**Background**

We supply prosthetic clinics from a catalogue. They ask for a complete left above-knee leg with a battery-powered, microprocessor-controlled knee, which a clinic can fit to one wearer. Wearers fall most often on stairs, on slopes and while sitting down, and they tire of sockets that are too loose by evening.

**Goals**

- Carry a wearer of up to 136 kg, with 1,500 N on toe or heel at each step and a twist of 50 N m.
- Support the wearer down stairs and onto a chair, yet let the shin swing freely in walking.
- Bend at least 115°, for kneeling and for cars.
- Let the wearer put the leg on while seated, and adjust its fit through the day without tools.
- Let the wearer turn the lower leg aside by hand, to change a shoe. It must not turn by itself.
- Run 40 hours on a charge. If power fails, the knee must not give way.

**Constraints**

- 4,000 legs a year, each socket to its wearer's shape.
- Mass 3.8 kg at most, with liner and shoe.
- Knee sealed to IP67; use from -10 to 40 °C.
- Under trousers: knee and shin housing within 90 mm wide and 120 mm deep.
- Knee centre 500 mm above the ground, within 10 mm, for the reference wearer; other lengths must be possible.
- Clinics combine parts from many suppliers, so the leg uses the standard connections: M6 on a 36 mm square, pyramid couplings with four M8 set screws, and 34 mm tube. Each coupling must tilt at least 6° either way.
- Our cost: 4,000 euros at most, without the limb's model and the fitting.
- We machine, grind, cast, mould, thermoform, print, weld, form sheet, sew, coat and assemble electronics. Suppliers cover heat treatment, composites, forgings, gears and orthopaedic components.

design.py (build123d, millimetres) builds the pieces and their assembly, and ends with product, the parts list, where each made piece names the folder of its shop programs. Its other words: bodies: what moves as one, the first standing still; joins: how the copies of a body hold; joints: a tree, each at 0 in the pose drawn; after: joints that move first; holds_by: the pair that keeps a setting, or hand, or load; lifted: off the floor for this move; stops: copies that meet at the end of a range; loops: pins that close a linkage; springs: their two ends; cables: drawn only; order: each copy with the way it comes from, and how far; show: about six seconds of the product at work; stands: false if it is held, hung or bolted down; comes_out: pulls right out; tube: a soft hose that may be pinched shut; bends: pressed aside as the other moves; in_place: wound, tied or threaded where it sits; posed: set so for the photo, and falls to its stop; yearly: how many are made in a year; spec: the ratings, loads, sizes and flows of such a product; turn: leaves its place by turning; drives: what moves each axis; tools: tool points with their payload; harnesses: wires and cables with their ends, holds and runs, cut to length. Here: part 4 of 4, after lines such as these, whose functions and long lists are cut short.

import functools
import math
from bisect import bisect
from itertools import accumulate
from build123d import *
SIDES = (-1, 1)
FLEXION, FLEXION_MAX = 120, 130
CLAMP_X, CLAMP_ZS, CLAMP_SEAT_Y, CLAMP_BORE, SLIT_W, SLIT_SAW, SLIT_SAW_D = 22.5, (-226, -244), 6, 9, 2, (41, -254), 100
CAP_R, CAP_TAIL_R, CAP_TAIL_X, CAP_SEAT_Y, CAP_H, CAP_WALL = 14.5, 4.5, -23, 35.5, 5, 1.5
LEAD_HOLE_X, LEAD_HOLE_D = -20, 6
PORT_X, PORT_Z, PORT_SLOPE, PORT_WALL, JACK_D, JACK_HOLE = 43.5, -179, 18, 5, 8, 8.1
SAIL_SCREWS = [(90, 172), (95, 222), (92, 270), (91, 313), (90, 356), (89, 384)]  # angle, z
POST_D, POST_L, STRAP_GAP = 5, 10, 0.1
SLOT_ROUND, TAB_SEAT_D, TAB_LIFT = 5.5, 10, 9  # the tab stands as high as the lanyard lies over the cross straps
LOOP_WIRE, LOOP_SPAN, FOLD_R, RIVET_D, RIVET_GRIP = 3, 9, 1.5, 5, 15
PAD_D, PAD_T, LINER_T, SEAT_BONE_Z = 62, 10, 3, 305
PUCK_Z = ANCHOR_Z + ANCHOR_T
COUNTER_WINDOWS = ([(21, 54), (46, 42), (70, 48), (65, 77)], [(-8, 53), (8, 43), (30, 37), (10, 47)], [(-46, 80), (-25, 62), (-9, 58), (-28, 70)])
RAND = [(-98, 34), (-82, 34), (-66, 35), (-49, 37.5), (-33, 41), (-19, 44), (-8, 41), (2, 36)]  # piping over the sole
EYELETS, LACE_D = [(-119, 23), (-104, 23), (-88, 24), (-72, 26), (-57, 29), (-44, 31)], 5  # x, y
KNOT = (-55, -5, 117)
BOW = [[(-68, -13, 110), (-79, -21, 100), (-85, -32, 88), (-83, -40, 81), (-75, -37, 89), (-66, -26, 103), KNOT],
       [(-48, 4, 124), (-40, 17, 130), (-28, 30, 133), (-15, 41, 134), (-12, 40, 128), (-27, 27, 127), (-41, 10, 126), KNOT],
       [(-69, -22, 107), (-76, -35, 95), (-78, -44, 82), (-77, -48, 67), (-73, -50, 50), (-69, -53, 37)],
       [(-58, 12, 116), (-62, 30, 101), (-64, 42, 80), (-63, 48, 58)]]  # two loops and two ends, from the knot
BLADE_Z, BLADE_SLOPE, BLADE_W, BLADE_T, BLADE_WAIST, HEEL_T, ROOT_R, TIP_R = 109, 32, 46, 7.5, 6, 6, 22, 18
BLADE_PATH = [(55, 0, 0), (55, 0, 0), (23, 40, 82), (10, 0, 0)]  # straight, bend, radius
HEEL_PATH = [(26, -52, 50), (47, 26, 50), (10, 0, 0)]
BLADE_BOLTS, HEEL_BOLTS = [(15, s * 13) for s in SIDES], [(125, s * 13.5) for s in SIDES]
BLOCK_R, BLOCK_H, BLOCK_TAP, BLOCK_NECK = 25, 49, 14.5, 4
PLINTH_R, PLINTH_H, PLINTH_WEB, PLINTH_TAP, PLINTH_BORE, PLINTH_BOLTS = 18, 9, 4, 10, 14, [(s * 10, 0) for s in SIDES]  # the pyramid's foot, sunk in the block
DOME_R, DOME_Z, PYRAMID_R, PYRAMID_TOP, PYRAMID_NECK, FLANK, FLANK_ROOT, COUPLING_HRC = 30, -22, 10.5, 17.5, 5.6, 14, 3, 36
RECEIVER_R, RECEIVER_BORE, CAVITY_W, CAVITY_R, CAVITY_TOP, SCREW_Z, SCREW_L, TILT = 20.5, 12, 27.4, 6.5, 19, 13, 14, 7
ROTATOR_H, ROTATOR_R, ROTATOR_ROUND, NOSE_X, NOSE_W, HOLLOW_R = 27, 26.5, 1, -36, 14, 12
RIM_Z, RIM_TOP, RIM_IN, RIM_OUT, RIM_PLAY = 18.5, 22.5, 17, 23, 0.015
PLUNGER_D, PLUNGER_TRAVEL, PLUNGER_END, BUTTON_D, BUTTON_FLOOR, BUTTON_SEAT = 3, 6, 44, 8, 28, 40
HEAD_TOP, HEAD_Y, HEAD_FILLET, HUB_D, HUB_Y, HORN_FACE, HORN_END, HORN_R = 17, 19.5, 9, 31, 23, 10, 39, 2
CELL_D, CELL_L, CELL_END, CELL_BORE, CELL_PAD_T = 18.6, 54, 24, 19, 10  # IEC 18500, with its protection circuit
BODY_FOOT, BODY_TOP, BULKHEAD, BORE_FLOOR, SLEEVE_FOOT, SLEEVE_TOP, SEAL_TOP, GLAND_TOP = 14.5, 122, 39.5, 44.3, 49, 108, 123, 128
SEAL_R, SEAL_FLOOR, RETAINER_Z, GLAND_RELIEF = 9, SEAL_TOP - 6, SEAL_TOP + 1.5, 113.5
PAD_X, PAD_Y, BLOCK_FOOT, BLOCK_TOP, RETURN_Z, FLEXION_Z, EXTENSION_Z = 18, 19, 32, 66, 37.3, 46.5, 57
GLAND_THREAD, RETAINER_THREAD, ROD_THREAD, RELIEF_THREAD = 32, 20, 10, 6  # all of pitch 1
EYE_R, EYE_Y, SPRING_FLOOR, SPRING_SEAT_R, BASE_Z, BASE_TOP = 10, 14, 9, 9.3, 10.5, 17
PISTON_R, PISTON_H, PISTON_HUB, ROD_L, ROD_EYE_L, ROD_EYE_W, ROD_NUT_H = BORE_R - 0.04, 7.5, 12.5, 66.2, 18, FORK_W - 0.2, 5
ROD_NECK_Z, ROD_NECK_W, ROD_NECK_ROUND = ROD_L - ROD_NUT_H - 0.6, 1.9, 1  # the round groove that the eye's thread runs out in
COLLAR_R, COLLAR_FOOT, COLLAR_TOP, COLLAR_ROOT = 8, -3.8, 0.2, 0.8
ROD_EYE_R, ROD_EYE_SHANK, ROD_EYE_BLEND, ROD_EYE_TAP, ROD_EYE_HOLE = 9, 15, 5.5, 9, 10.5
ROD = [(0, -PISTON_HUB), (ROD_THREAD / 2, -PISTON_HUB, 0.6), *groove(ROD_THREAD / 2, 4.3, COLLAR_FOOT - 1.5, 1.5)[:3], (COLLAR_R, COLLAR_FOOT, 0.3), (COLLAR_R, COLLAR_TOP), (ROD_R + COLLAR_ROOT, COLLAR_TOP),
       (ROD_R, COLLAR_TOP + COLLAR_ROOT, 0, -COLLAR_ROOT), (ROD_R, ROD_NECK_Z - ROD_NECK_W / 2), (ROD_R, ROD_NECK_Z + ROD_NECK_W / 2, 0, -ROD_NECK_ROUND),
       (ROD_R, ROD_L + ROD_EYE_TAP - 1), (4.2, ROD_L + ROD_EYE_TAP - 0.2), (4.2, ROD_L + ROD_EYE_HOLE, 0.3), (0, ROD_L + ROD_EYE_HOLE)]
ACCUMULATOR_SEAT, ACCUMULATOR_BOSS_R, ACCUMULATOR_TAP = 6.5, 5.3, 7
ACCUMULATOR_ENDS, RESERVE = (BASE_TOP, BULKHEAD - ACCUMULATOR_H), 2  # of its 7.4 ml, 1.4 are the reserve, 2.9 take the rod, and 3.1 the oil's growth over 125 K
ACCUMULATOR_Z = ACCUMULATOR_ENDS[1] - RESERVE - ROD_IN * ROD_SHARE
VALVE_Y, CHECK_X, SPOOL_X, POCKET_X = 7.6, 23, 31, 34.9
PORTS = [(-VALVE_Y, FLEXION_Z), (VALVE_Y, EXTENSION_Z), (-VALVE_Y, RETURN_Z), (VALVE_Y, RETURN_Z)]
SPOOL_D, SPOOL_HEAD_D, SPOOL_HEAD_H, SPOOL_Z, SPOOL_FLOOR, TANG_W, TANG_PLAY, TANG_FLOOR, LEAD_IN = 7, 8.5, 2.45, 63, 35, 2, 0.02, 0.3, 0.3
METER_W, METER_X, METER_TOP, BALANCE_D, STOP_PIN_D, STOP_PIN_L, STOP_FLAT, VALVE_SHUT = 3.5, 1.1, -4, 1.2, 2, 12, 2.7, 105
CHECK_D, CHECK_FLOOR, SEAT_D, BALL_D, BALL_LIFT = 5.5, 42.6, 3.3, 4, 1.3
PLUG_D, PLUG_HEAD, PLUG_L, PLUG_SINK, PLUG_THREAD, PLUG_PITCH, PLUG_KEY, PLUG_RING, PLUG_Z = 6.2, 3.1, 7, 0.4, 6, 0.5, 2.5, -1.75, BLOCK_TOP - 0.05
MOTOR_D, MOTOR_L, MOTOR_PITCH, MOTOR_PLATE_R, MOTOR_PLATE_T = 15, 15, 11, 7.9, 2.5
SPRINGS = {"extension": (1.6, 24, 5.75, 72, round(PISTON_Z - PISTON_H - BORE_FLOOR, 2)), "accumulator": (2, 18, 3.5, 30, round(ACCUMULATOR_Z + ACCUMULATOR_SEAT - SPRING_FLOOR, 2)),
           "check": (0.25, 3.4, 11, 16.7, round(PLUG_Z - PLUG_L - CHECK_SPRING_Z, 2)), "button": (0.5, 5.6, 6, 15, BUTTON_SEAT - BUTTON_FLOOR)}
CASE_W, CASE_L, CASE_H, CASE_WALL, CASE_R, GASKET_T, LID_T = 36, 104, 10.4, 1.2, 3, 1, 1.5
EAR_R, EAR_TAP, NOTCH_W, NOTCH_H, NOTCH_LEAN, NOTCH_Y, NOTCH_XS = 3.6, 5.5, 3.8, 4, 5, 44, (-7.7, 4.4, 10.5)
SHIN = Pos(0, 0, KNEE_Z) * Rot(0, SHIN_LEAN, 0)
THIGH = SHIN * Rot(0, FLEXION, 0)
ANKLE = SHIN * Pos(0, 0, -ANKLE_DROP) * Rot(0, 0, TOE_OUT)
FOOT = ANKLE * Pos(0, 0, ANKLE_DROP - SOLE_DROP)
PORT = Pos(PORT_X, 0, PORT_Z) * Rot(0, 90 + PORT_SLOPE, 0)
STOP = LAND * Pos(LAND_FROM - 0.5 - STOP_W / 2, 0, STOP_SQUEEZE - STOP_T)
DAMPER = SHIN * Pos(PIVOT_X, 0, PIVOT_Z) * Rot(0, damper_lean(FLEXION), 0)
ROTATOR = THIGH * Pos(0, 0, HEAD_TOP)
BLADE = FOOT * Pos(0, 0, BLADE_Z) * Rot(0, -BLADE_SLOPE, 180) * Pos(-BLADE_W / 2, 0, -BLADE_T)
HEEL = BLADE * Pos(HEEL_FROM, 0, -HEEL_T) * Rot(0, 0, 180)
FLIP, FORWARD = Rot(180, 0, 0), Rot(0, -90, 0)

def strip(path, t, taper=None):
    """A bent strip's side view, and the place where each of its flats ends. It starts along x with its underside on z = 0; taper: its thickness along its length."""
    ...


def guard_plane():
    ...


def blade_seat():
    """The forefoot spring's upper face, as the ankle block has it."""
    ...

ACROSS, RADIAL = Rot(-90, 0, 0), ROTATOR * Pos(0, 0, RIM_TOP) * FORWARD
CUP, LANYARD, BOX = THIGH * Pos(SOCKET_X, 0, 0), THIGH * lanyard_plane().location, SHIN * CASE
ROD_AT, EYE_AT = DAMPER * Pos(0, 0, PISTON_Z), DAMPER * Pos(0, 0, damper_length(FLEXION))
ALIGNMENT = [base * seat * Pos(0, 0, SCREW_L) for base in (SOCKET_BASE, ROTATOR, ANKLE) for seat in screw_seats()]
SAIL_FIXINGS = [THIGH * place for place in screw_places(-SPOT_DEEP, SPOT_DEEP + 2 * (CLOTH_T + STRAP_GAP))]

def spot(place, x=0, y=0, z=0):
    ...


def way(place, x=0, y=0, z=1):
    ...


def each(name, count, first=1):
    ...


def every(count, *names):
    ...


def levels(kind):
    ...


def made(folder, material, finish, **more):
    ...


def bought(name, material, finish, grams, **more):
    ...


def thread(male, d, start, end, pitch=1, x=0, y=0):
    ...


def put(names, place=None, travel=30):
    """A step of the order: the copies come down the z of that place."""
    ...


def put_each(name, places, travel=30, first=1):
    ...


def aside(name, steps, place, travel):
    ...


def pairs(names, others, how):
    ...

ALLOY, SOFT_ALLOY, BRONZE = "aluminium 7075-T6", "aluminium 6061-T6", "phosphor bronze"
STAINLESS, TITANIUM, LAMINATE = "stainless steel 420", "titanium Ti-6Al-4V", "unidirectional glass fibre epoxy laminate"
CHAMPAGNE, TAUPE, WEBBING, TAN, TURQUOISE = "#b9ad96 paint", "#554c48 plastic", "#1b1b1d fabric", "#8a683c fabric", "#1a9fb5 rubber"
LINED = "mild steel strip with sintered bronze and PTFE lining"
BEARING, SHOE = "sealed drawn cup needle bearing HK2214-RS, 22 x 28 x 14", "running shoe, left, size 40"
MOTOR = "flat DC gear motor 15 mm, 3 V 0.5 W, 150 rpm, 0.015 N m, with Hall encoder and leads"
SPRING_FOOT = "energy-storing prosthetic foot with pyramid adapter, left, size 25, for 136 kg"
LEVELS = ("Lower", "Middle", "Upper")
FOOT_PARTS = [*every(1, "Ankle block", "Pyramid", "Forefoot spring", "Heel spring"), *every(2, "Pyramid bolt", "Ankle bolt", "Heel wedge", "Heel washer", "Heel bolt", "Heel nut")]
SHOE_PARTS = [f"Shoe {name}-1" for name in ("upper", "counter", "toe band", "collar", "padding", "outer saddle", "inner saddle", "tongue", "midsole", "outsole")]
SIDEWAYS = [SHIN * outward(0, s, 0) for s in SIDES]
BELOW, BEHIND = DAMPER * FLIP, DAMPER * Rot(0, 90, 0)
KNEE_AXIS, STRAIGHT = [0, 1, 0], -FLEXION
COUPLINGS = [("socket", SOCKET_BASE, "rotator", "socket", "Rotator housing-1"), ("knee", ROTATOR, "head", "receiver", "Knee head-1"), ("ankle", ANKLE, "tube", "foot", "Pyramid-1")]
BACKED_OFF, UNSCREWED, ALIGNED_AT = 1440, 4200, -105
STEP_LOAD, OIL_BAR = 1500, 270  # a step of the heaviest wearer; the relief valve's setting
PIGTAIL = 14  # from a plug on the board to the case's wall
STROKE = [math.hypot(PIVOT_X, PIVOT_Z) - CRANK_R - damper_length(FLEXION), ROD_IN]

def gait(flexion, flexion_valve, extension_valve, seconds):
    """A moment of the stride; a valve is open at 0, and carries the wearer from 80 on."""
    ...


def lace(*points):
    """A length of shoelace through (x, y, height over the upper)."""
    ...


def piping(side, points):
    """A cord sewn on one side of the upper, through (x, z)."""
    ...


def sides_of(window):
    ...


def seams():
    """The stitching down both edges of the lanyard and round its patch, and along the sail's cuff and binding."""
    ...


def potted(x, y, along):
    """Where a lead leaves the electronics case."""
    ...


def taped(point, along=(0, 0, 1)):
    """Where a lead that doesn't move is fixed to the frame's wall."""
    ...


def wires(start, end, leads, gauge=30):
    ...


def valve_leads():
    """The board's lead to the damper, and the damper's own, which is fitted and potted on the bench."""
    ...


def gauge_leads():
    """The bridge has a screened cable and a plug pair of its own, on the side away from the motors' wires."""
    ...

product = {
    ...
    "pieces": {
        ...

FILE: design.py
        "Button": made("button", SOFT_ALLOY, "#161617 anodised aluminium"),
        "Knee head": made("knee_head", TITANIUM, "dark grey"),
        "Head shield": made("head_shield", "TPU", TAUPE),
        "Thrust washer": made("thrust_washer", "acetal (POM)", "black plastic"),
        "Cell pad": made("cell_pad", "foam", "#4a4a4a foam"),
        "Frame": made("frame", "aluminium A356", CHAMPAGNE),  # the castings go out to a heat treater for T6, which is no step of this shop
        "Axle": made("axle", STAINLESS, "stainless steel"),  # the needles want 440C at 58 HRC
        "Crank pin": made("crank_pin", STAINLESS, "stainless steel"),
        "Pivot cap": made("pivot_cap", "TPU", TAUPE),
        "Head cover": made("head_cover", "TPU", TAUPE),
        "Port flap": made("port_flap", "TPU", "#2c2a29 plastic"),
        "Edge guard": made("edge_guard", "rubber EPDM", "#554c48 rubber"),
        "Flexion stop": made("flexion_stop", "TPU", "black rubber"),
        "Pivot pin": made("pivot_pin", STAINLESS, "stainless steel"),
        "Pivot washer": made("pivot_washer", "stainless steel 303", "stainless steel"),
        "Case": made("case", "PC-ABS", "black plastic"),
        "Case gasket": made("case_gasket", "silicone", "grey rubber"),
        "Case lid": made("case_lid", "aluminium 5052-H32", "aluminium"),
        "Control board": made("control_board", "FR4", "green"),
        "Cylinder": made("cylinder", ALLOY, "#3a3b3e anodised aluminium", threads=[thread(False, GLAND_THREAD, BODY_TOP, 115)]),
        "Sleeve": made("sleeve", ALLOY, "#3a3b3e anodised aluminium"),
        "Gland": made("gland", ALLOY, "aluminium", threads=[thread(True, GLAND_THREAD, 115, 120.5), thread(False, RETAINER_THREAD, GLAND_TOP, RETAINER_Z)]),
        "Seal retainer": made("seal_retainer", ALLOY, "aluminium", threads=[thread(True, RETAINER_THREAD, RETAINER_Z, GLAND_TOP)]),
        "Damper base": made("damper_base", ALLOY, "aluminium"),
        "Piston": made("piston", BRONZE, "bronze", threads=[thread(False, ROD_THREAD, COLLAR_FOOT, -PISTON_HUB)]),
        "Piston rod": made("piston_rod", "alloy steel 42CrMo4", "chrome", threads=[thread(True, ROD_THREAD, -PISTON_HUB, COLLAR_FOOT - 1.5), thread(True, ROD_THREAD, ROD[-4][1], ROD_NECK_Z + ROD_NECK_W / 2)]),
        "Rod eye": made("rod_eye", STAINLESS, "stainless steel", threads=[thread(False, ROD_THREAD, -ROD_EYE_L, ROD_EYE_TAP - ROD_EYE_L)]),
        "Extension bumper": made("extension_bumper", "TPU", "black rubber"),
        "Accumulator piston": made("accumulator_piston", "acetal (POM)", "white plastic"),
        "Valve block": made("valve_block", ALLOY, "aluminium", threads=[thread(False, PLUG_THREAD, PLUG_Z - PLUG_HEAD, PLUG_Z - PLUG_L - 1, PLUG_PITCH, CHECK_X, s * VALVE_Y) for s in SIDES]),
        "Valve spool": made("valve_spool", STAINLESS, "stainless steel"),
        "Check plug": made("check_plug", "stainless steel 303", "stainless steel", threads=[thread(True, PLUG_THREAD, -PLUG_L, -PLUG_HEAD - 0.8, PLUG_PITCH)]),
        "Motor plate": made("motor_plate", ALLOY, "aluminium"),
        "Motor hood": made("motor_hood", "PC-ABS", "black plastic"),
        "Hood gasket": made("hood_gasket", "rubber NBR", "black rubber"),
        **{f"{name.title()} spring": made(f"{name}_spring", "spring steel", "steel") for name in SPRINGS},
        "Tube": made("tube", ALLOY, "aluminium"),
        "Ankle receiver": made("ankle_receiver", TITANIUM, "dark grey"),
        "Foot shell": made("foot_shell", "foam", "#c8955c plastic"),
        "Foot sole": made("foot_sole", "foam", "#c8955c plastic"),
        "Pyramid": bought(SPRING_FOOT, "hardened stainless steel 420", "blackened steel", 120, threads=[thread(False, 8, -PLINTH_H, PLINTH_TAP - PLINTH_H, 1.25, x, y) for x, y in PLINTH_BOLTS]),
        "Ankle block": bought(SPRING_FOOT, ALLOY, "#161617 anodised aluminium", 112,
                              threads=[{"male": False, "d": 8, "pitch": 1.25, "from": spot(blade_seat(), x, y), "to": spot(blade_seat(), x, y, BLOCK_TAP)} for x, y in BLADE_BOLTS]),
        "Forefoot spring": bought(SPRING_FOOT, LAMINATE, "black plastic", 100),
        "Heel spring": bought(SPRING_FOOT, LAMINATE, "black plastic", 80),
        "Heel wedge": bought(SPRING_FOOT, "polyurethane rubber", "grey rubber", 14),
        **{name: bought(SPRING_FOOT, "stainless steel", "stainless steel", grams, threads=threads) for name, grams, *threads in (
            ("Pyramid bolt", 12, thread(True, 8, 0, -12, 1.25)), ("Ankle bolt", 11, thread(True, 8, 0, -20, 1.25)),
            ("Heel bolt", 7, thread(True, 6, 0, -25)), ("Heel nut", 3, thread(False, 6, 0, 7)), ("Heel washer", 1))},
        "Liner": bought("silicone gel liner with a distal lanyard fixing", "silicone", "#7d7236 rubber", 320),
        "Lanyard loop": bought("welded rectangular loop for 25 mm webbing, hard-drawn wire 3", "stainless steel", "stainless steel", 4),
        "Tab spacer": bought(f"nylon spacer {RIVET_D + 0.2} x {TAB_SEAT_D} x {TAB_LIFT}", "PA6", "black plastic", 0.6),
        "Buckle": bought("loop buckle for 25 mm webbing", "acetal (POM)", "black plastic", 1),
        **{f"{level} chafe": bought("prosthetic chafe 25 mm, Dacron doubled and bar-tacked round a hot-cut hole", "fabric", WEBBING, 3) for level in LEVELS},
        **{f"{level} hook tape": bought("sew-on hook and loop tape 25 mm", "fabric", WEBBING, 1) for level in LEVELS},
        "Lanyard hook tape": bought("sew-on hook and loop tape 20 mm", "fabric", "#0e0e0f fabric", 2),
        "Binding post": bought(f"binding post M4 x {POST_L}, head 10", "nickel-plated brass", "nickel", 1, threads=[thread(False, 4, POST_L, -1, 0.7)]),
        "Binding screw": bought("truss head binding screw M4 x 8, head 9", "stainless steel", "stainless steel", 1, threads=[thread(True, 4, 0, -8, 0.7)]),
        "Rivet": {"bought": f"RIVET {RIVET_D}x{RIVET_GRIP}", "material": "copper", "finish": "copper"},
        "Needle cup": bought(BEARING, "bearing steel", "steel", 9),
        "Needles": bought(BEARING, "bearing steel", "steel", 6.5),
        "Bearing seal": bought(BEARING, "rubber NBR", "black rubber", 0.5),
        "Piston seal": bought("hydraulic piston seal 25 x 20.1 x 2.2, PTFE glide ring on an NBR ring, 400 bar", "rubber NBR", "#6b4a2b rubber", 0.6),
        "Back-up ring": bought("split PTFE back-up ring 27.6 x 30 x 1", "PTFE", "white plastic", 0.24, flexible=True),
        "Relief valve": bought(f"miniature screw-in relief valve M6, set to {OIL_BAR} bar", "stainless steel", "stainless steel", 6, threads=[thread(True, RELIEF_THREAD, 0, BULKHEAD - BORE_FLOOR + 0.3)]),
        "Vent membrane": bought("self-adhesive vent membrane 8 mm on a polyester carrier, IP67", "PET", "white plastic", 0.02),
        "Lid membrane": bought("self-adhesive acoustic vent membrane 18 x 33 on a polyester carrier, IP67", "PET", "white plastic", 0.2),
        "Guide bush": bought("wrapped composite bush 10 x 12 x 8", LINED, "tin-plated steel", 2.1),
        "Eye bush": bought("wrapped composite bush 10 x 12 x 15", LINED, "tin-plated steel", 3.9),
        "Pivot bush": bought("flanged composite bush 10 x 12 x 9, flange 18", LINED, "tin-plated steel", 3.4),
        "Rod seal": bought("hydraulic rod seal 10 x 18 x 5, polyurethane u-cup, 400 bar", "polyurethane rubber", "blue rubber", 0.84),
        "Wiper": bought("snap-in rod wiper seal 10 x 14 x 4.5", "rubber NBR", "black rubber", 0.3),
        "Valve motor": bought(MOTOR, "steel", "nickel", 10, threads=[thread(False, 2, 0, 3.2, 0.4, s * MOTOR_PITCH / 2) for s in SIDES]),
        "Motor shaft": bought(MOTOR, "steel", "steel", 0.4),
        "Battery": bought("lithium-ion cell 18500, 3.6 V 2.0 Ah, with protection circuit, thermistor and JST SH socket", "steel", "#2f5fa8 plastic", 36),
        "Magnet ring": bought("bonded ring magnet 31 x 35 x 3, diametral", "NdFeB", "dark grey", 3.6),
        "Angle sensor": bought("potted off-axis Hall angle sensor 3 V 4 mA, with leads", "PBT", "black plastic", 1.5),
        "Strain gauge": bought("sealed full-bridge strain gauge 1 kohm, with screened lead", "polyimide", "#b5651d plastic", 0.1),
        "Oil thermistor": bought("NTC thermistor probe 10 kohm, 2 x 8, with leads", "stainless steel", "stainless steel", 0.15),
        "Charge socket": bought("sealed rear-mount DC panel socket 3.5 x 1.3, M8 x 0.75, 5 V 1 A, with potted leads", "nickel-plated brass", "nickel", 3.5, threads=[thread(True, JACK_D, 1.5, -2, 0.75)]),
        "Charge nut": bought("slotted round panel nut M8 x 0.75", "nickel-plated brass", "nickel", 0.3, threads=[thread(False, JACK_D, 0, 1.5, 0.75)]),
        "Sock": bought("Spectra foot sock", "fabric", "#e9e4da fabric", 10),
        "Sock band": bought("rubber band 50 x 4", "rubber NR", "#c9a877 rubber", 2),
        "Shoe upper": bought(SHOE, "fabric", "#a09ba0 fabric", 85),
        "Shoe counter": bought(SHOE, "TPU", "#b4c4c4 plastic", 12),
        "Shoe toe band": bought(SHOE, "TPU", "#c6c8d2 plastic", 4),
        "Shoe collar": bought(SHOE, "fabric", TURQUOISE, 4),
        "Shoe padding": bought(SHOE, "foam", "#c4d6d2 fabric", 4),
        **{f"Shoe {side} saddle": bought(SHOE, "TPU", "#aaa6bd plastic", 2.5) for side in ("outer", "inner")},
        "Shoe tongue": bought(SHOE, "fabric", "#c4d6d2 fabric", 1),
        "Shoe midsole": bought(SHOE, "foam", "#e8eaee foam", 65),
        "Shoe outsole": bought(SHOE, "rubber", TURQUOISE, 110),
        **{name: {"bought": size, "finish": "stainless steel"} for name, size in {
            "Puck screw": "ISO10642 M4x25", "Front plate screw": "ISO10642 M6x25", "Middle plate screw": "ISO10642 M6x35", "Rear plate screw": "ISO10642 M6x16",
            "Motor plate screw": "ISO4762 M2x6", "Check ball": f"BALL {BALL_D}", "Rod nut": "ISO4035 M10x1", "Stop pin": f"ISO2338 {STOP_PIN_D}x{STOP_PIN_L}",
            "Sensor screw": "ISO7380 M3x6", "Pivot screw": "ISO10642 M5x12", "Board screw": "ISO4762 M2x4", "Lid screw": "TAPPING 2.2x8", "Case screw": "ISO7380 M3x6",
            "Block screw": "ISO4762 M3x12", "Motor screw": "ISO10642 M2x5", "Hood screw": "ISO4762 M2.5x8"}.items()},
        "Clamp screw": {"bought": "ISO4762 M5x16", "finish": "blackened steel"},
        "Alignment screw": {"bought": f"ISO4026 M8x{SCREW_L}", "finish": "blackened steel"},  # past 3 degrees of tilt the fitter takes a longer and a shorter one
        "Board insert": {"bought": "INSERT M2x3"},
        "Base screw": {"bought": "ISO4762 M4x12", "finish": "zinc steel"},  # class 12.9, zinc flake
        "Spool washer": bought("ptfe washer M3, 3.2 x 7 x 0.5", "PTFE", "white plastic", 0.033),
        **{f"{name} O-ring": {"bought": f"ORING {size}", "material": "rubber NBR"} for name, size in (("Jacket", "27x1.5"), ("Piston", "26x2"), ("Port", "4.5x1"), ("Spool", "5x1"), ("Plug", "4.5x1"))},
    },
    "bodies": {
        "shin": ["Frame-1"],
        "tube": ["Tube-1", "Ankle receiver-1"],
        "foot": [*FOOT_PARTS, *every(1, "Foot shell", "Foot sole", "Sock", "Sock band"), *SHOE_PARTS],
        "head": [*every(1, "Knee head", "Head shield", "Magnet ring", "Crank pin"), *every(2, "Needle cup", "Bearing seal", "Thrust washer")],
        "receiver": ["Rotator receiver-1"],
        "rotator": every(1, "Rotator housing", "Ring nut", "Button spring"),
        "button": ["Plunger-1", "Button-1"],
        "socket": [*every(1, "Socket shell", "Sail", "Sail cuff", "Sail binding", "Sail tape", *(f"{level} {kind}" for level in LEVELS for kind in ("strap", "hook tape", "chafe")),
                          "Lanyard", "Lanyard patch", "Lanyard hook tape", "Lanyard loop", "Lanyard tab", "Tab spacer", "Rivet", "Anchor plate", "Lanyard puck", "End pad", "Liner", "Offset plate", "Spacer", "Socket receiver"),
                   *every(2, "Puck screw", "Front plate screw", "Middle plate screw", "Rear plate screw"), *each("Buckle", 3), *each("Ferrule", 4), *every(len(SAIL_SCREWS), "Binding post", "Binding screw")],
        **{f"screw {k}": [f"Alignment screw-{k}"] for k in range(1, 13)},
        "damper": [*every(1, "Cylinder", "Sleeve", "Gland", "Guide bush", "Rod seal", "Seal retainer", "Wiper", "Extension spring", "Accumulator spring", "Damper base", "Strain gauge", "Valve block",
                          "Oil thermistor", "Motor plate", "Hood gasket", "Motor hood", "Extension bumper", "Relief valve", "Vent membrane", "Back-up ring"),
                   *every(2, "Jacket O-ring", "Pivot bush", "Check ball", "Check spring", "Check plug", "Plug O-ring", "Valve motor", "Hood screw", "Stop pin", "Motor plate screw"),
                   *every(4, "Base screw", "Port O-ring", "Block screw", "Motor screw")],
        "rod": ["Piston rod-1", "Piston-1", "Piston seal-1", "Rod eye-1", "Rod nut-1", "Eye bush-1"],
        "accumulator": ["Accumulator piston-1", "Piston O-ring-1"],
        **{f"{name} spool": [f"Valve spool-{k}", f"Spool O-ring-{k}", f"Spool washer-{k}", f"Motor shaft-{k}"] for k, name in ((1, "flexion"), (2, "extension"))},
    },
    "joins": [
        *pairs(["Sail cuff-1", "Sail binding-1", "Sail tape-1", *levels("strap")], "Sail-1", "sew"), *pairs(levels("hook tape"), levels("strap"), "sew"), *pairs(each("Buckle", 3), levels("chafe"), "sew"),
        *pairs(["Lanyard patch-1", "Lanyard hook tape-1"], "Lanyard-1", "sew"), ["Lanyard-1", "Liner-1", "sew"],
        ["Sock band-1", "Sock-1", "tie"],  # stretched over the cuff
        ["Button-1", "Plunger-1", "glue"],
        *pairs([*every(2, "Needle cup", "Thrust washer"), "Crank pin-1"], "Knee head-1", "press"), *pairs(["Magnet ring-1", "Head shield-1"], "Knee head-1", "glue"),
        ["Cell pad-1", "Pivot cap-1", "glue"], ["Lid membrane-1", "Case lid-1", "glue"], ["Vent membrane-1", "Damper base-1", "glue"],
        ["Axle-1", "Frame-1", "press"], *pairs([*each("Pivot cap", 2), "Port flap-1"], "Frame-1", "snap"), *pairs(["Head cover-1", *each("Edge guard", 2), "Flexion stop-1"], "Frame-1", "glue"),
        *pairs(each("Board insert", 2), "Case-1", "press"),  # knurled, and melted in
        *pairs(["Guide bush-1", "Rod seal-1"], "Gland-1", "press"), ["Wiper-1", "Seal retainer-1", "snap"], ["Eye bush-1", "Rod eye-1", "press"], *pairs(each("Pivot bush", 2), "Damper base-1", "press"),
        *pairs(each("Stop pin", 2), "Valve block-1", "press"), ["Oil thermistor-1", "Valve block-1", "glue"], ["Extension bumper-1", "Gland-1", "glue"], ["Strain gauge-1", "Cylinder-1", "glue"],
        ["Ankle receiver-1", "Tube-1", "glue"], ["Foot sole-1", "Foot shell-1", "glue"],
        # Threadlocker on threads that are tightened on a seat. Every screw in metal has it too
        ["Ring nut-1", "Rotator housing-1", "glue"], *pairs(["Piston-1", "Rod eye-1"], "Piston rod-1", "glue"), ["Gland-1", "Cylinder-1", "glue"],
        ["Seal retainer-1", "Gland-1", "glue"],
    ],

    "joints": [
        # The oil behind the shut valves holds the knee, and the wearer's weight moves it
        {"name": "knee", "type": "hinge", "on": "shin", "moves": "head", "at": spot(SHIN), "axis": KNEE_AXIS, "range": [STRAIGHT, FLEXION_MAX - FLEXION], "holds_by": "load", "posed": True},
        {"name": "rotation", "type": "hinge", "on": "receiver", "moves": "rotator", "at": spot(ROTATOR, z=RIM_Z), "axis": way(THIGH),
         "after": {"button": PLUNGER_TRAVEL, "knee": -50}, "holds_by": ["Plunger-1", "Rotator receiver-1"]},
        {"name": "button", "type": "slide", "on": "rotator", "moves": "button", "at": spot(RADIAL, z=ROTATOR_R), "axis": way(RADIAL, z=-1), "range": [0, PLUNGER_TRAVEL]},
        {"name": "toe-out", "type": "hinge", "on": "shin", "moves": "tube", "at": spot(SHIN, z=sum(CLAMP_ZS) / 2), "axis": way(SHIN), "range": [-180, 180],
         "holds_by": ["Frame-1", "Tube-1"], "lifted": True},
        *({"name": f"{name} alignment", "type": "ball", "on": under, "moves": over, "at": spot(base, z=DOME_Z), "axis": way(base), "range": {"tilt": [-TILT, TILT], "lean": [-TILT, TILT], "turn": [-3, 3]},
           "after": {**{f"screw {k}": BACKED_OFF for k in range(4 * n + 1, 4 * n + 5)}, "knee": ALIGNED_AT}, "holds_by": [f"Alignment screw-{4 * n + 1}", pyramid], "lifted": name == "ankle"}
          for n, (name, base, under, over, pyramid) in enumerate(COUPLINGS)),
        *({"name": f"screw {k + 1}", "type": "screw", "on": ("socket", "receiver", "tube")[k // 4], "moves": f"screw {k + 1}", "at": spot(place, z=-SCREW_L / 2), "axis": way(place), "pitch": 1.25,
           "range": [0, UNSCREWED], "after": {"knee": ALIGNED_AT}, "comes_out": True} for k, place in enumerate(ALIGNMENT)),
        {"name": "damper pivot", "type": "hinge", "on": "shin", "moves": "damper", "at": spot(DAMPER), "axis": KNEE_AXIS},
        {"name": "piston", "type": "slide", "on": "damper", "moves": "rod", "at": spot(DAMPER, z=SLEEVE_TOP + 5), "axis": way(DAMPER), "range": STROKE},
        # It follows the rod, by the oil that the rod displaces
        {"name": "accumulator", "type": "slide", "on": "damper", "moves": "accumulator", "at": spot(DAMPER, z=ACCUMULATOR_Z + 4), "axis": way(DAMPER),
         "range": [z - ACCUMULATOR_Z for z in ACCUMULATOR_ENDS], "holds_by": "load"},
        *({"name": f"{name} valve", "type": "hinge", "on": "damper", "moves": f"{name} spool", "at": spot(DAMPER, SPOOL_X, s * VALVE_Y, SPOOL_Z - 4), "axis": way(DAMPER), "range": [0, VALVE_SHUT]}
          for s, name in zip(SIDES, ("flexion", "extension"))),
    ],
    "loops": [{"between": ["rod", "head"], "at": spot(EYE_AT), "axis": KNEE_AXIS}],
    "stops": [{"joint": "knee", "at": STRAIGHT, "between": ["Extension bumper-1", "Piston-1"]}, {"joint": "knee", "at": FLEXION_MAX - FLEXION, "between": ["Knee head-1", "Frame-1"]},
              {"joint": "button", "at": 0, "between": ["Plunger-1", "Rotator receiver-1"]}, {"joint": "button", "at": PLUNGER_TRAVEL, "between": ["Button-1", "Rotator housing-1"]},
              *({"joint": f"{name} valve", "at": at, "between": [f"Valve spool-{k}", f"Stop pin-{k}"]} for k, name in ((1, "flexion"), (2, "extension")) for at in (0, VALVE_SHUT))],
    "bends": [["Flexion stop-1", "Knee head-1"]],
    "springs": [{"copy": "Extension spring-1", "from": ["damper", spot(DAMPER, z=BORE_FLOOR)], "to": ["rod", spot(ROD_AT, z=-PISTON_H)]},
                {"copy": "Accumulator spring-1", "from": ["damper", spot(DAMPER, z=SPRING_FLOOR)], "to": ["accumulator", spot(DAMPER, z=ACCUMULATOR_Z + ACCUMULATOR_SEAT)]},
                {"copy": "Button spring-1", "from": ["rotator", spot(RADIAL, z=BUTTON_FLOOR)], "to": ["button", spot(RADIAL, z=BUTTON_SEAT)]}],
    # The wearer swings the knee; the controller moves only the two valves that brake it.
    "drives": [{"joint": f"{name} valve", "by": [f"Valve motor-{k}", f"Motor shaft-{k}"], "rated": 0.015, "peak": 0.04, "speed": 900} for k, name in ((1, "flexion"), (2, "extension"))],
    "tools": [{"on": "Socket shell-1", "at": spot(CUP, z=SEAT_BONE_Z), "payload_kg": 136}],  # the wearer
    # Rails: VBAT, 3.6 V from the cell through a 750 mA fuse; VM, the same behind a diode, 0.6 A; +3V0 from VM by the regulator, 0.1 A; VCHG, 5 V 0.5 A from the charger.
    # Flexion and extension valve motors: drivers U4 and U9, encoders and oil thermistor to the processor, by the valve and motor leads. Strain gauge: filter and amplifier U7, by the bridge and gauge leads.
    # Angle sensor: two analogue inputs; charge socket: charger U3; cell and thermistor: each by its lead. There is no brake, fan or stop button.
    # Safe state: if cell, plug or fuse fails, the 0.47 F reserve holds VM up with 1.3 J. The processor turns the flexion valve to stance resistance (0.05 J) and sounds the alarm.
    # It also warns when the oil passes 80 C. Beyond the crank's dead centre, at 109 degrees, it opens both valves.
    # The wires are etched, and potted in the case's notches, the hood's cup, the plugs' backs and the frame's lead hole; the compound is no piece
    "harnesses": [
        *valve_leads(), *gauge_leads(),
        {"name": "Cell lead", "after": "Board screw-1",
         "ends": {"board": {"board": "Control board-1", "ref": "J1"},
                  "cell": {"on": "Battery-1", "by": "JST SH 3", "at": spot(SHIN, y=CELL_END), "out": way(SIDEWAYS[1]), "row": way(SHIN), "after": "Battery-1"}},
         "holds": {"notch": potted((CASE_W - CASE_WALL) / 2, NOTCH_Y, (1, 0, 0)), "wall": taped((-15, 29.4, -24))},
         "runs": [["board", PIGTAIL + 1, "notch", 35, "wall", 60, spot(SHIN, LEAD_HOLE_X, 28, -6), spot(SHIN, LEAD_HOLE_X, CAP_SEAT_Y, 0), spot(SHIN, -11, CAP_SEAT_Y + 2.5, 0), "cell"]],
         "wires": wires("board", "cell", [("VCELL", "red", 0.7), ("NTC", "white", 0.01), ("GND", "black", 0.7)])},
        {"name": "Angle sensor lead", "after": "Board screw-1",
         "ends": {"board": {"board": "Control board-1", "ref": "J2"},
                  "sensor": {"on": "Angle sensor-1", "by": "lead", "after": "Sensor screw-1", "at": spot(SHIN, -23, -HEAD_Y - 4, -10.5), "out": way(SIDEWAYS[0]), "row": way(SHIN, 1, 0, 0), "pitch": 0.8}},
         "holds": {"notch": potted((CASE_WALL - CASE_W) / 2, NOTCH_Y, (1, 0, 0)), "wall": taped((-15, -29.3, -28))},
         "runs": [["board", PIGTAIL + 1, "notch", 32, "wall", 24, "sensor"]],
         "wires": wires("board", "sensor", [("+3V0", "red", 0.01), ("SIN", "yellow", 0.01), ("COS", "green", 0.01), ("GND", "black", 0.01)])},
        {"name": "Charge lead", "after": "Board screw-1",
         "ends": {"board": {"board": "Control board-1", "ref": "J4"},
                  "socket": {"on": "Charge socket-1", "by": "lead", "after": "Charge nut-1", "at": spot(SHIN * PORT, z=-10), "out": way(SHIN * PORT, z=-1), "row": KNEE_AXIS, "pitch": 3}},
         "holds": {"notch": potted(NOTCH_XS[2], (CASE_WALL - CASE_L) / 2, (0, 1, 0)), "wall": taped((-8, 32.2, -128), (1, 0, 0)), "back": taped((33, 23.5, -145))},
         "runs": [["board", PIGTAIL, "notch", 55, spot(SHIN, -25, 18, -152), spot(SHIN, -21, 25, -140), "wall", 55, spot(SHIN, 22, 27.5, -130), "back", 50, spot(SHIN, 30, 14, -172), "socket"]],
         "wires": wires("board", "socket", [("VPLUG", "red", 0.5), ("GND", "black", 0.5)])},
    ],
    # The seams' thread, the shoe's piping and its lace.
    "cables": [*seams(), *(piping(s, run) for s in SIDES for run in (RAND, *sides_of(COUNTER_WINDOWS[0]))),
               *(lace((x0, s * y0, 1), ((2 * x0 + x1) / 3, s * y0 / 2, 5 + s), ((x0 + 2 * x1) / 3, -s * y1 / 2, 5 + s), (x1, -s * y1, 1)) for s in SIDES for (x0, y0), (x1, y1) in zip(EYELETS, EYELETS[1:])),
               *({"d": LACE_D, "finish": TURQUOISE, "through": [["foot", spot(FOOT, *point)] for point in (KNOT, *run)]} for run in BOW)],
    "stands": False,  # worn on the thigh
    "order": [
        put("Frame-1"),
        {"group": "electronics", "steps": [put("Case-1"), put(each("Board insert", 2), BOX), put("Control board-1", BOX), put(each("Board screw", 2), BOX), put("Case gasket-1", BOX), put("Case lid-1", BOX),
                                           put(each("Lid screw", 6), BOX), put("Lid membrane-1", BOX)]},
        {"put": ["@electronics"], "path": [[25 * v for v in way(BOX)], [200 * v for v in way(SHIN, 3, 0, 4)]]}, put(each("Case screw", 2), BOX, 100),
        {"put": ["Charge socket-1"], "path": [[-20 * v for v in way(SHIN * PORT)], [220 * v for v in way(SHIN)]]}, put("Charge nut-1", SHIN * PORT), put("Port flap-1", SHIN * PORT),
        put("Flexion stop-1", SHIN * STOP, 60), put("Angle sensor-1", SHIN * Rot(0, 15, 0), 60), put("Sensor screw-1", SHIN, 60),
        *aside("joint", [
            put("Cylinder-1"), put("Relief valve-1", DAMPER, 90),
            *aside("sleeve", [put("Sleeve-1"), put("Jacket O-ring-1", BELOW)], DAMPER, 90), put("Extension spring-1", DAMPER, 90),
            *aside("piston", [put("Piston-1"), put("Piston seal-1", BELOW), put("Piston rod-1", DAMPER)], DAMPER, 80),
            *aside("gland", [put("Gland-1"), put("Back-up ring-1", BELOW), put("Jacket O-ring-2", BELOW), put("Extension bumper-1", BELOW),
                             *(put(f"{name}-1", DAMPER) for name in ("Guide bush", "Rod seal", "Seal retainer", "Wiper"))], DAMPER, 60),
            put("Rod nut-1", DAMPER), *aside("eye", [put("Rod eye-1"), put("Eye bush-1", SIDEWAYS[0])], DAMPER, 30),
            *aside("accumulator", [put("Accumulator piston-1"), put("Piston O-ring-1", DAMPER)], BELOW, 40),
            *aside("valves", [
                put("Valve block-1"), *(step for k in (1, 2) for step in aside(f"spool {k}", [put(f"Valve spool-{k}"), put(f"Spool O-ring-{k}", BELOW)], DAMPER, 30)),
                *put_each("Stop pin", SIDEWAYS), put(each("Port O-ring", 4), BEHIND * FLIP)], BEHIND, 30),
            put(each("Block screw", 4), BEHIND), put(each("Check ball", 2), DAMPER), put(each("Check spring", 2), DAMPER),
            # With the rod right out, a gauge screwed into the accumulator piston holds it 2 mm off the bulkhead. The damper is filled under vacuum and plugged;
            # only then the gauge comes out, and spring and base charge the oil to 1.1 bar. The oil is no piece
            *(step for k in (1, 2) for step in aside(f"plug {k}", [put(f"Check plug-{k}"), put(f"Plug O-ring-{k}", BELOW)], DAMPER, 30)),
            put("Accumulator spring-1", BELOW), *aside("base", [put("Damper base-1"), put("Vent membrane-1", DAMPER), *put_each("Pivot bush", SIDEWAYS)], BELOW, 30), put(each("Base screw", 4), BELOW),
            put("Strain gauge-1", SIDEWAYS[1]), put("Oil thermistor-1", DAMPER), put(each("Spool washer", 2), DAMPER), put("Hood gasket-1", DAMPER),
            *aside("motors", [put("Motor plate-1"), *(put([f"Valve motor-{k}", f"Motor shaft-{k}"], DAMPER) for k in (1, 2)), put(each("Motor screw", 4), BELOW)], DAMPER, 30),
            put(each("Motor plate screw", 2), DAMPER), put("Motor hood-1", DAMPER), put(each("Hood screw", 2), DAMPER),
            *aside("thigh", [
                put("Knee head-1"), *(put([f"Needle cup-{k}", f"Needles-{k}", f"Bearing seal-{k}"], side) for k, side in enumerate(SIDEWAYS, 1)), put("Magnet ring-1", SIDEWAYS[0]),
                *put_each("Thrust washer", SIDEWAYS), put("Head shield-1", RADIAL),
                *aside("rotator", [put("Rotator housing-1"), {"put": ["Plunger-1"], "path": [[-22 * v for v in way(RADIAL)], [-30 * v for v in way(THIGH)]]},
                                   put("Rotator receiver-1", THIGH * FLIP), put("Ring nut-1", THIGH * FLIP), put("Button spring-1", RADIAL), put("Button-1", RADIAL)], THIGH, 30),
                *put_each("Alignment screw", ALIGNMENT[4:8], first=5),
                *aside("socket", [
                    put("Socket shell-1"), put(each("Ferrule", 4), THIGH * FLIP), put("Anchor plate-1", THIGH, 350), put("Offset plate-1", THIGH * FLIP), put(each("Front plate screw", 2), THIGH * FLIP),
                    put("Spacer-1", THIGH * FLIP), put("Socket receiver-1", THIGH * FLIP), put([*each("Middle plate screw", 2), *each("Rear plate screw", 2)], THIGH * FLIP, 50),
                    put("Lanyard puck-1", THIGH, 350), put(each("Puck screw", 2), THIGH, 350), put("End pad-1", THIGH, 350),
                    put("Tab spacer-1", LANYARD), *aside("tab", [put("Lanyard loop-1"), {"put": ["Lanyard tab-1"], "in_place": "threaded"}], LANYARD, 30), put("Rivet-1", LANYARD),
                    *aside("sail", [put("Sail-1"), put(["Sail cuff-1", "Sail binding-1"], RADIAL * FLIP, 90), put("Sail tape-1", SIDEWAYS[1])], RADIAL * FLIP, 120),
                    *put_each("Binding post", [place * FLIP for place in SAIL_FIXINGS], 15),
                    *(step for k, chafe in enumerate(levels("chafe"), 1) for step in aside(f"chafe {k}", [put(f"Buckle-{k}"), {"put": [chafe], "in_place": "threaded"}], LANYARD, 30)),
                    *put_each("Binding screw", SAIL_FIXINGS, 15), {"put": levels("strap"), "in_place": "threaded"}, put(levels("hook tape"), THIGH * FLIP, 40),
                    {"put": ["Lanyard-1"], "in_place": "threaded"}, put("Lanyard hook tape-1", RADIAL, 40), put("Lanyard patch-1", LANYARD), put("Liner-1", THIGH, 320)], THIGH, 30),
                *put_each("Alignment screw", ALIGNMENT[:4])], SHIN, 40),
            put("Crank pin-1", SIDEWAYS[1], 50)], SHIN * Rot(0, 10, 0), 230),
        put("Axle-1", SIDEWAYS[0], 80), put("Pivot pin-1", SIDEWAYS[0], 70), *put_each("Pivot washer", SIDEWAYS), *put_each("Pivot screw", SIDEWAYS),
        put("Battery-1", SIDEWAYS[0], 80), *aside("cap", [put("Pivot cap-1"), put("Cell pad-1", SIDEWAYS[1])], SIDEWAYS[0], 30), put("Pivot cap-2", SIDEWAYS[1]),
        put("Head cover-1", SHIN), put(each("Edge guard", 2), SHIN * guard_plane().location, 60),
        *aside("foot", [
            put(FOOT_PARTS),
            # Sock, shell and shoe are stretched over the foot with a horn
            put("Sock-1", ANKLE, 70), put("Sock band-1", ANKLE, 50), *aside("shell", [put("Foot shell-1"), put("Foot sole-1", FOOT * FLIP)], FOOT * Rot(0, -120, 0), 200),
            put(SHOE_PARTS, FOOT * Rot(0, -120, 0), 250),
            *aside("tube", [put("Ankle receiver-1"), put("Tube-1", ANKLE)], ANKLE, 30), *put_each("Alignment screw", ALIGNMENT[8:], first=9)], SHIN * FLIP, 60),
        put(each("Clamp screw", 2), SIDEWAYS[0]),
    ],
    "show": [gait(0, 90, 0, 1.2), gait(15, 90, 40, 0.4), gait(0, 0, 40, 0.4), gait(65, 45, 0, 0.6), gait(0, 90, 62, 0.6), gait(70, 86, 0, 0.8),
             {"move": {"button": PLUNGER_TRAVEL}, "seconds": 0.2}, {"move": {"rotation": 90}, "seconds": 0.8}, {"move": {"rotation": 0}, "seconds": 0.8},
             {"move": {"button": 0}, "seconds": 0.2}, gait(FLEXION, 0, 0, 0.5)],
    "spec": {"grams": 3800, "volts": 3.6, "ip": 67, "run_hours": 40,
             "loads": [{"on": "Forefoot spring-1", "newtons": STEP_LOAD, "way": way(SHIN), "at": spot(BLADE * strip(BLADE_PATH, BLADE_T)[1][-1], -TIP_R)},
                       {"on": "Heel spring-1", "newtons": STEP_LOAD, "way": way(SHIN), "at": spot(HEEL * strip(HEEL_PATH, HEEL_T)[1][-1], -TIP_R)},
                       {"on": "Anchor plate-1", "newtons": STEP_LOAD, "way": way(THIGH, z=-1), "at": spot(CUP, z=PUCK_Z)},
                       {"in": "Cylinder-1", "bar": OIL_BAR}],
             "flows": [{"of": "oil", "bar": OIL_BAR, "in": spot(DAMPER, PAD_X - 1, y, z), "out": spot(DAMPER, PAD_X - 1, y, RETURN_Z), "open": {f"{name} valve": 0}, "shut": {f"{name} valve": VALVE_SHUT}, "bore": 2}
                       for name, (y, z) in zip(("flexion", "extension"), PORTS)]},
}
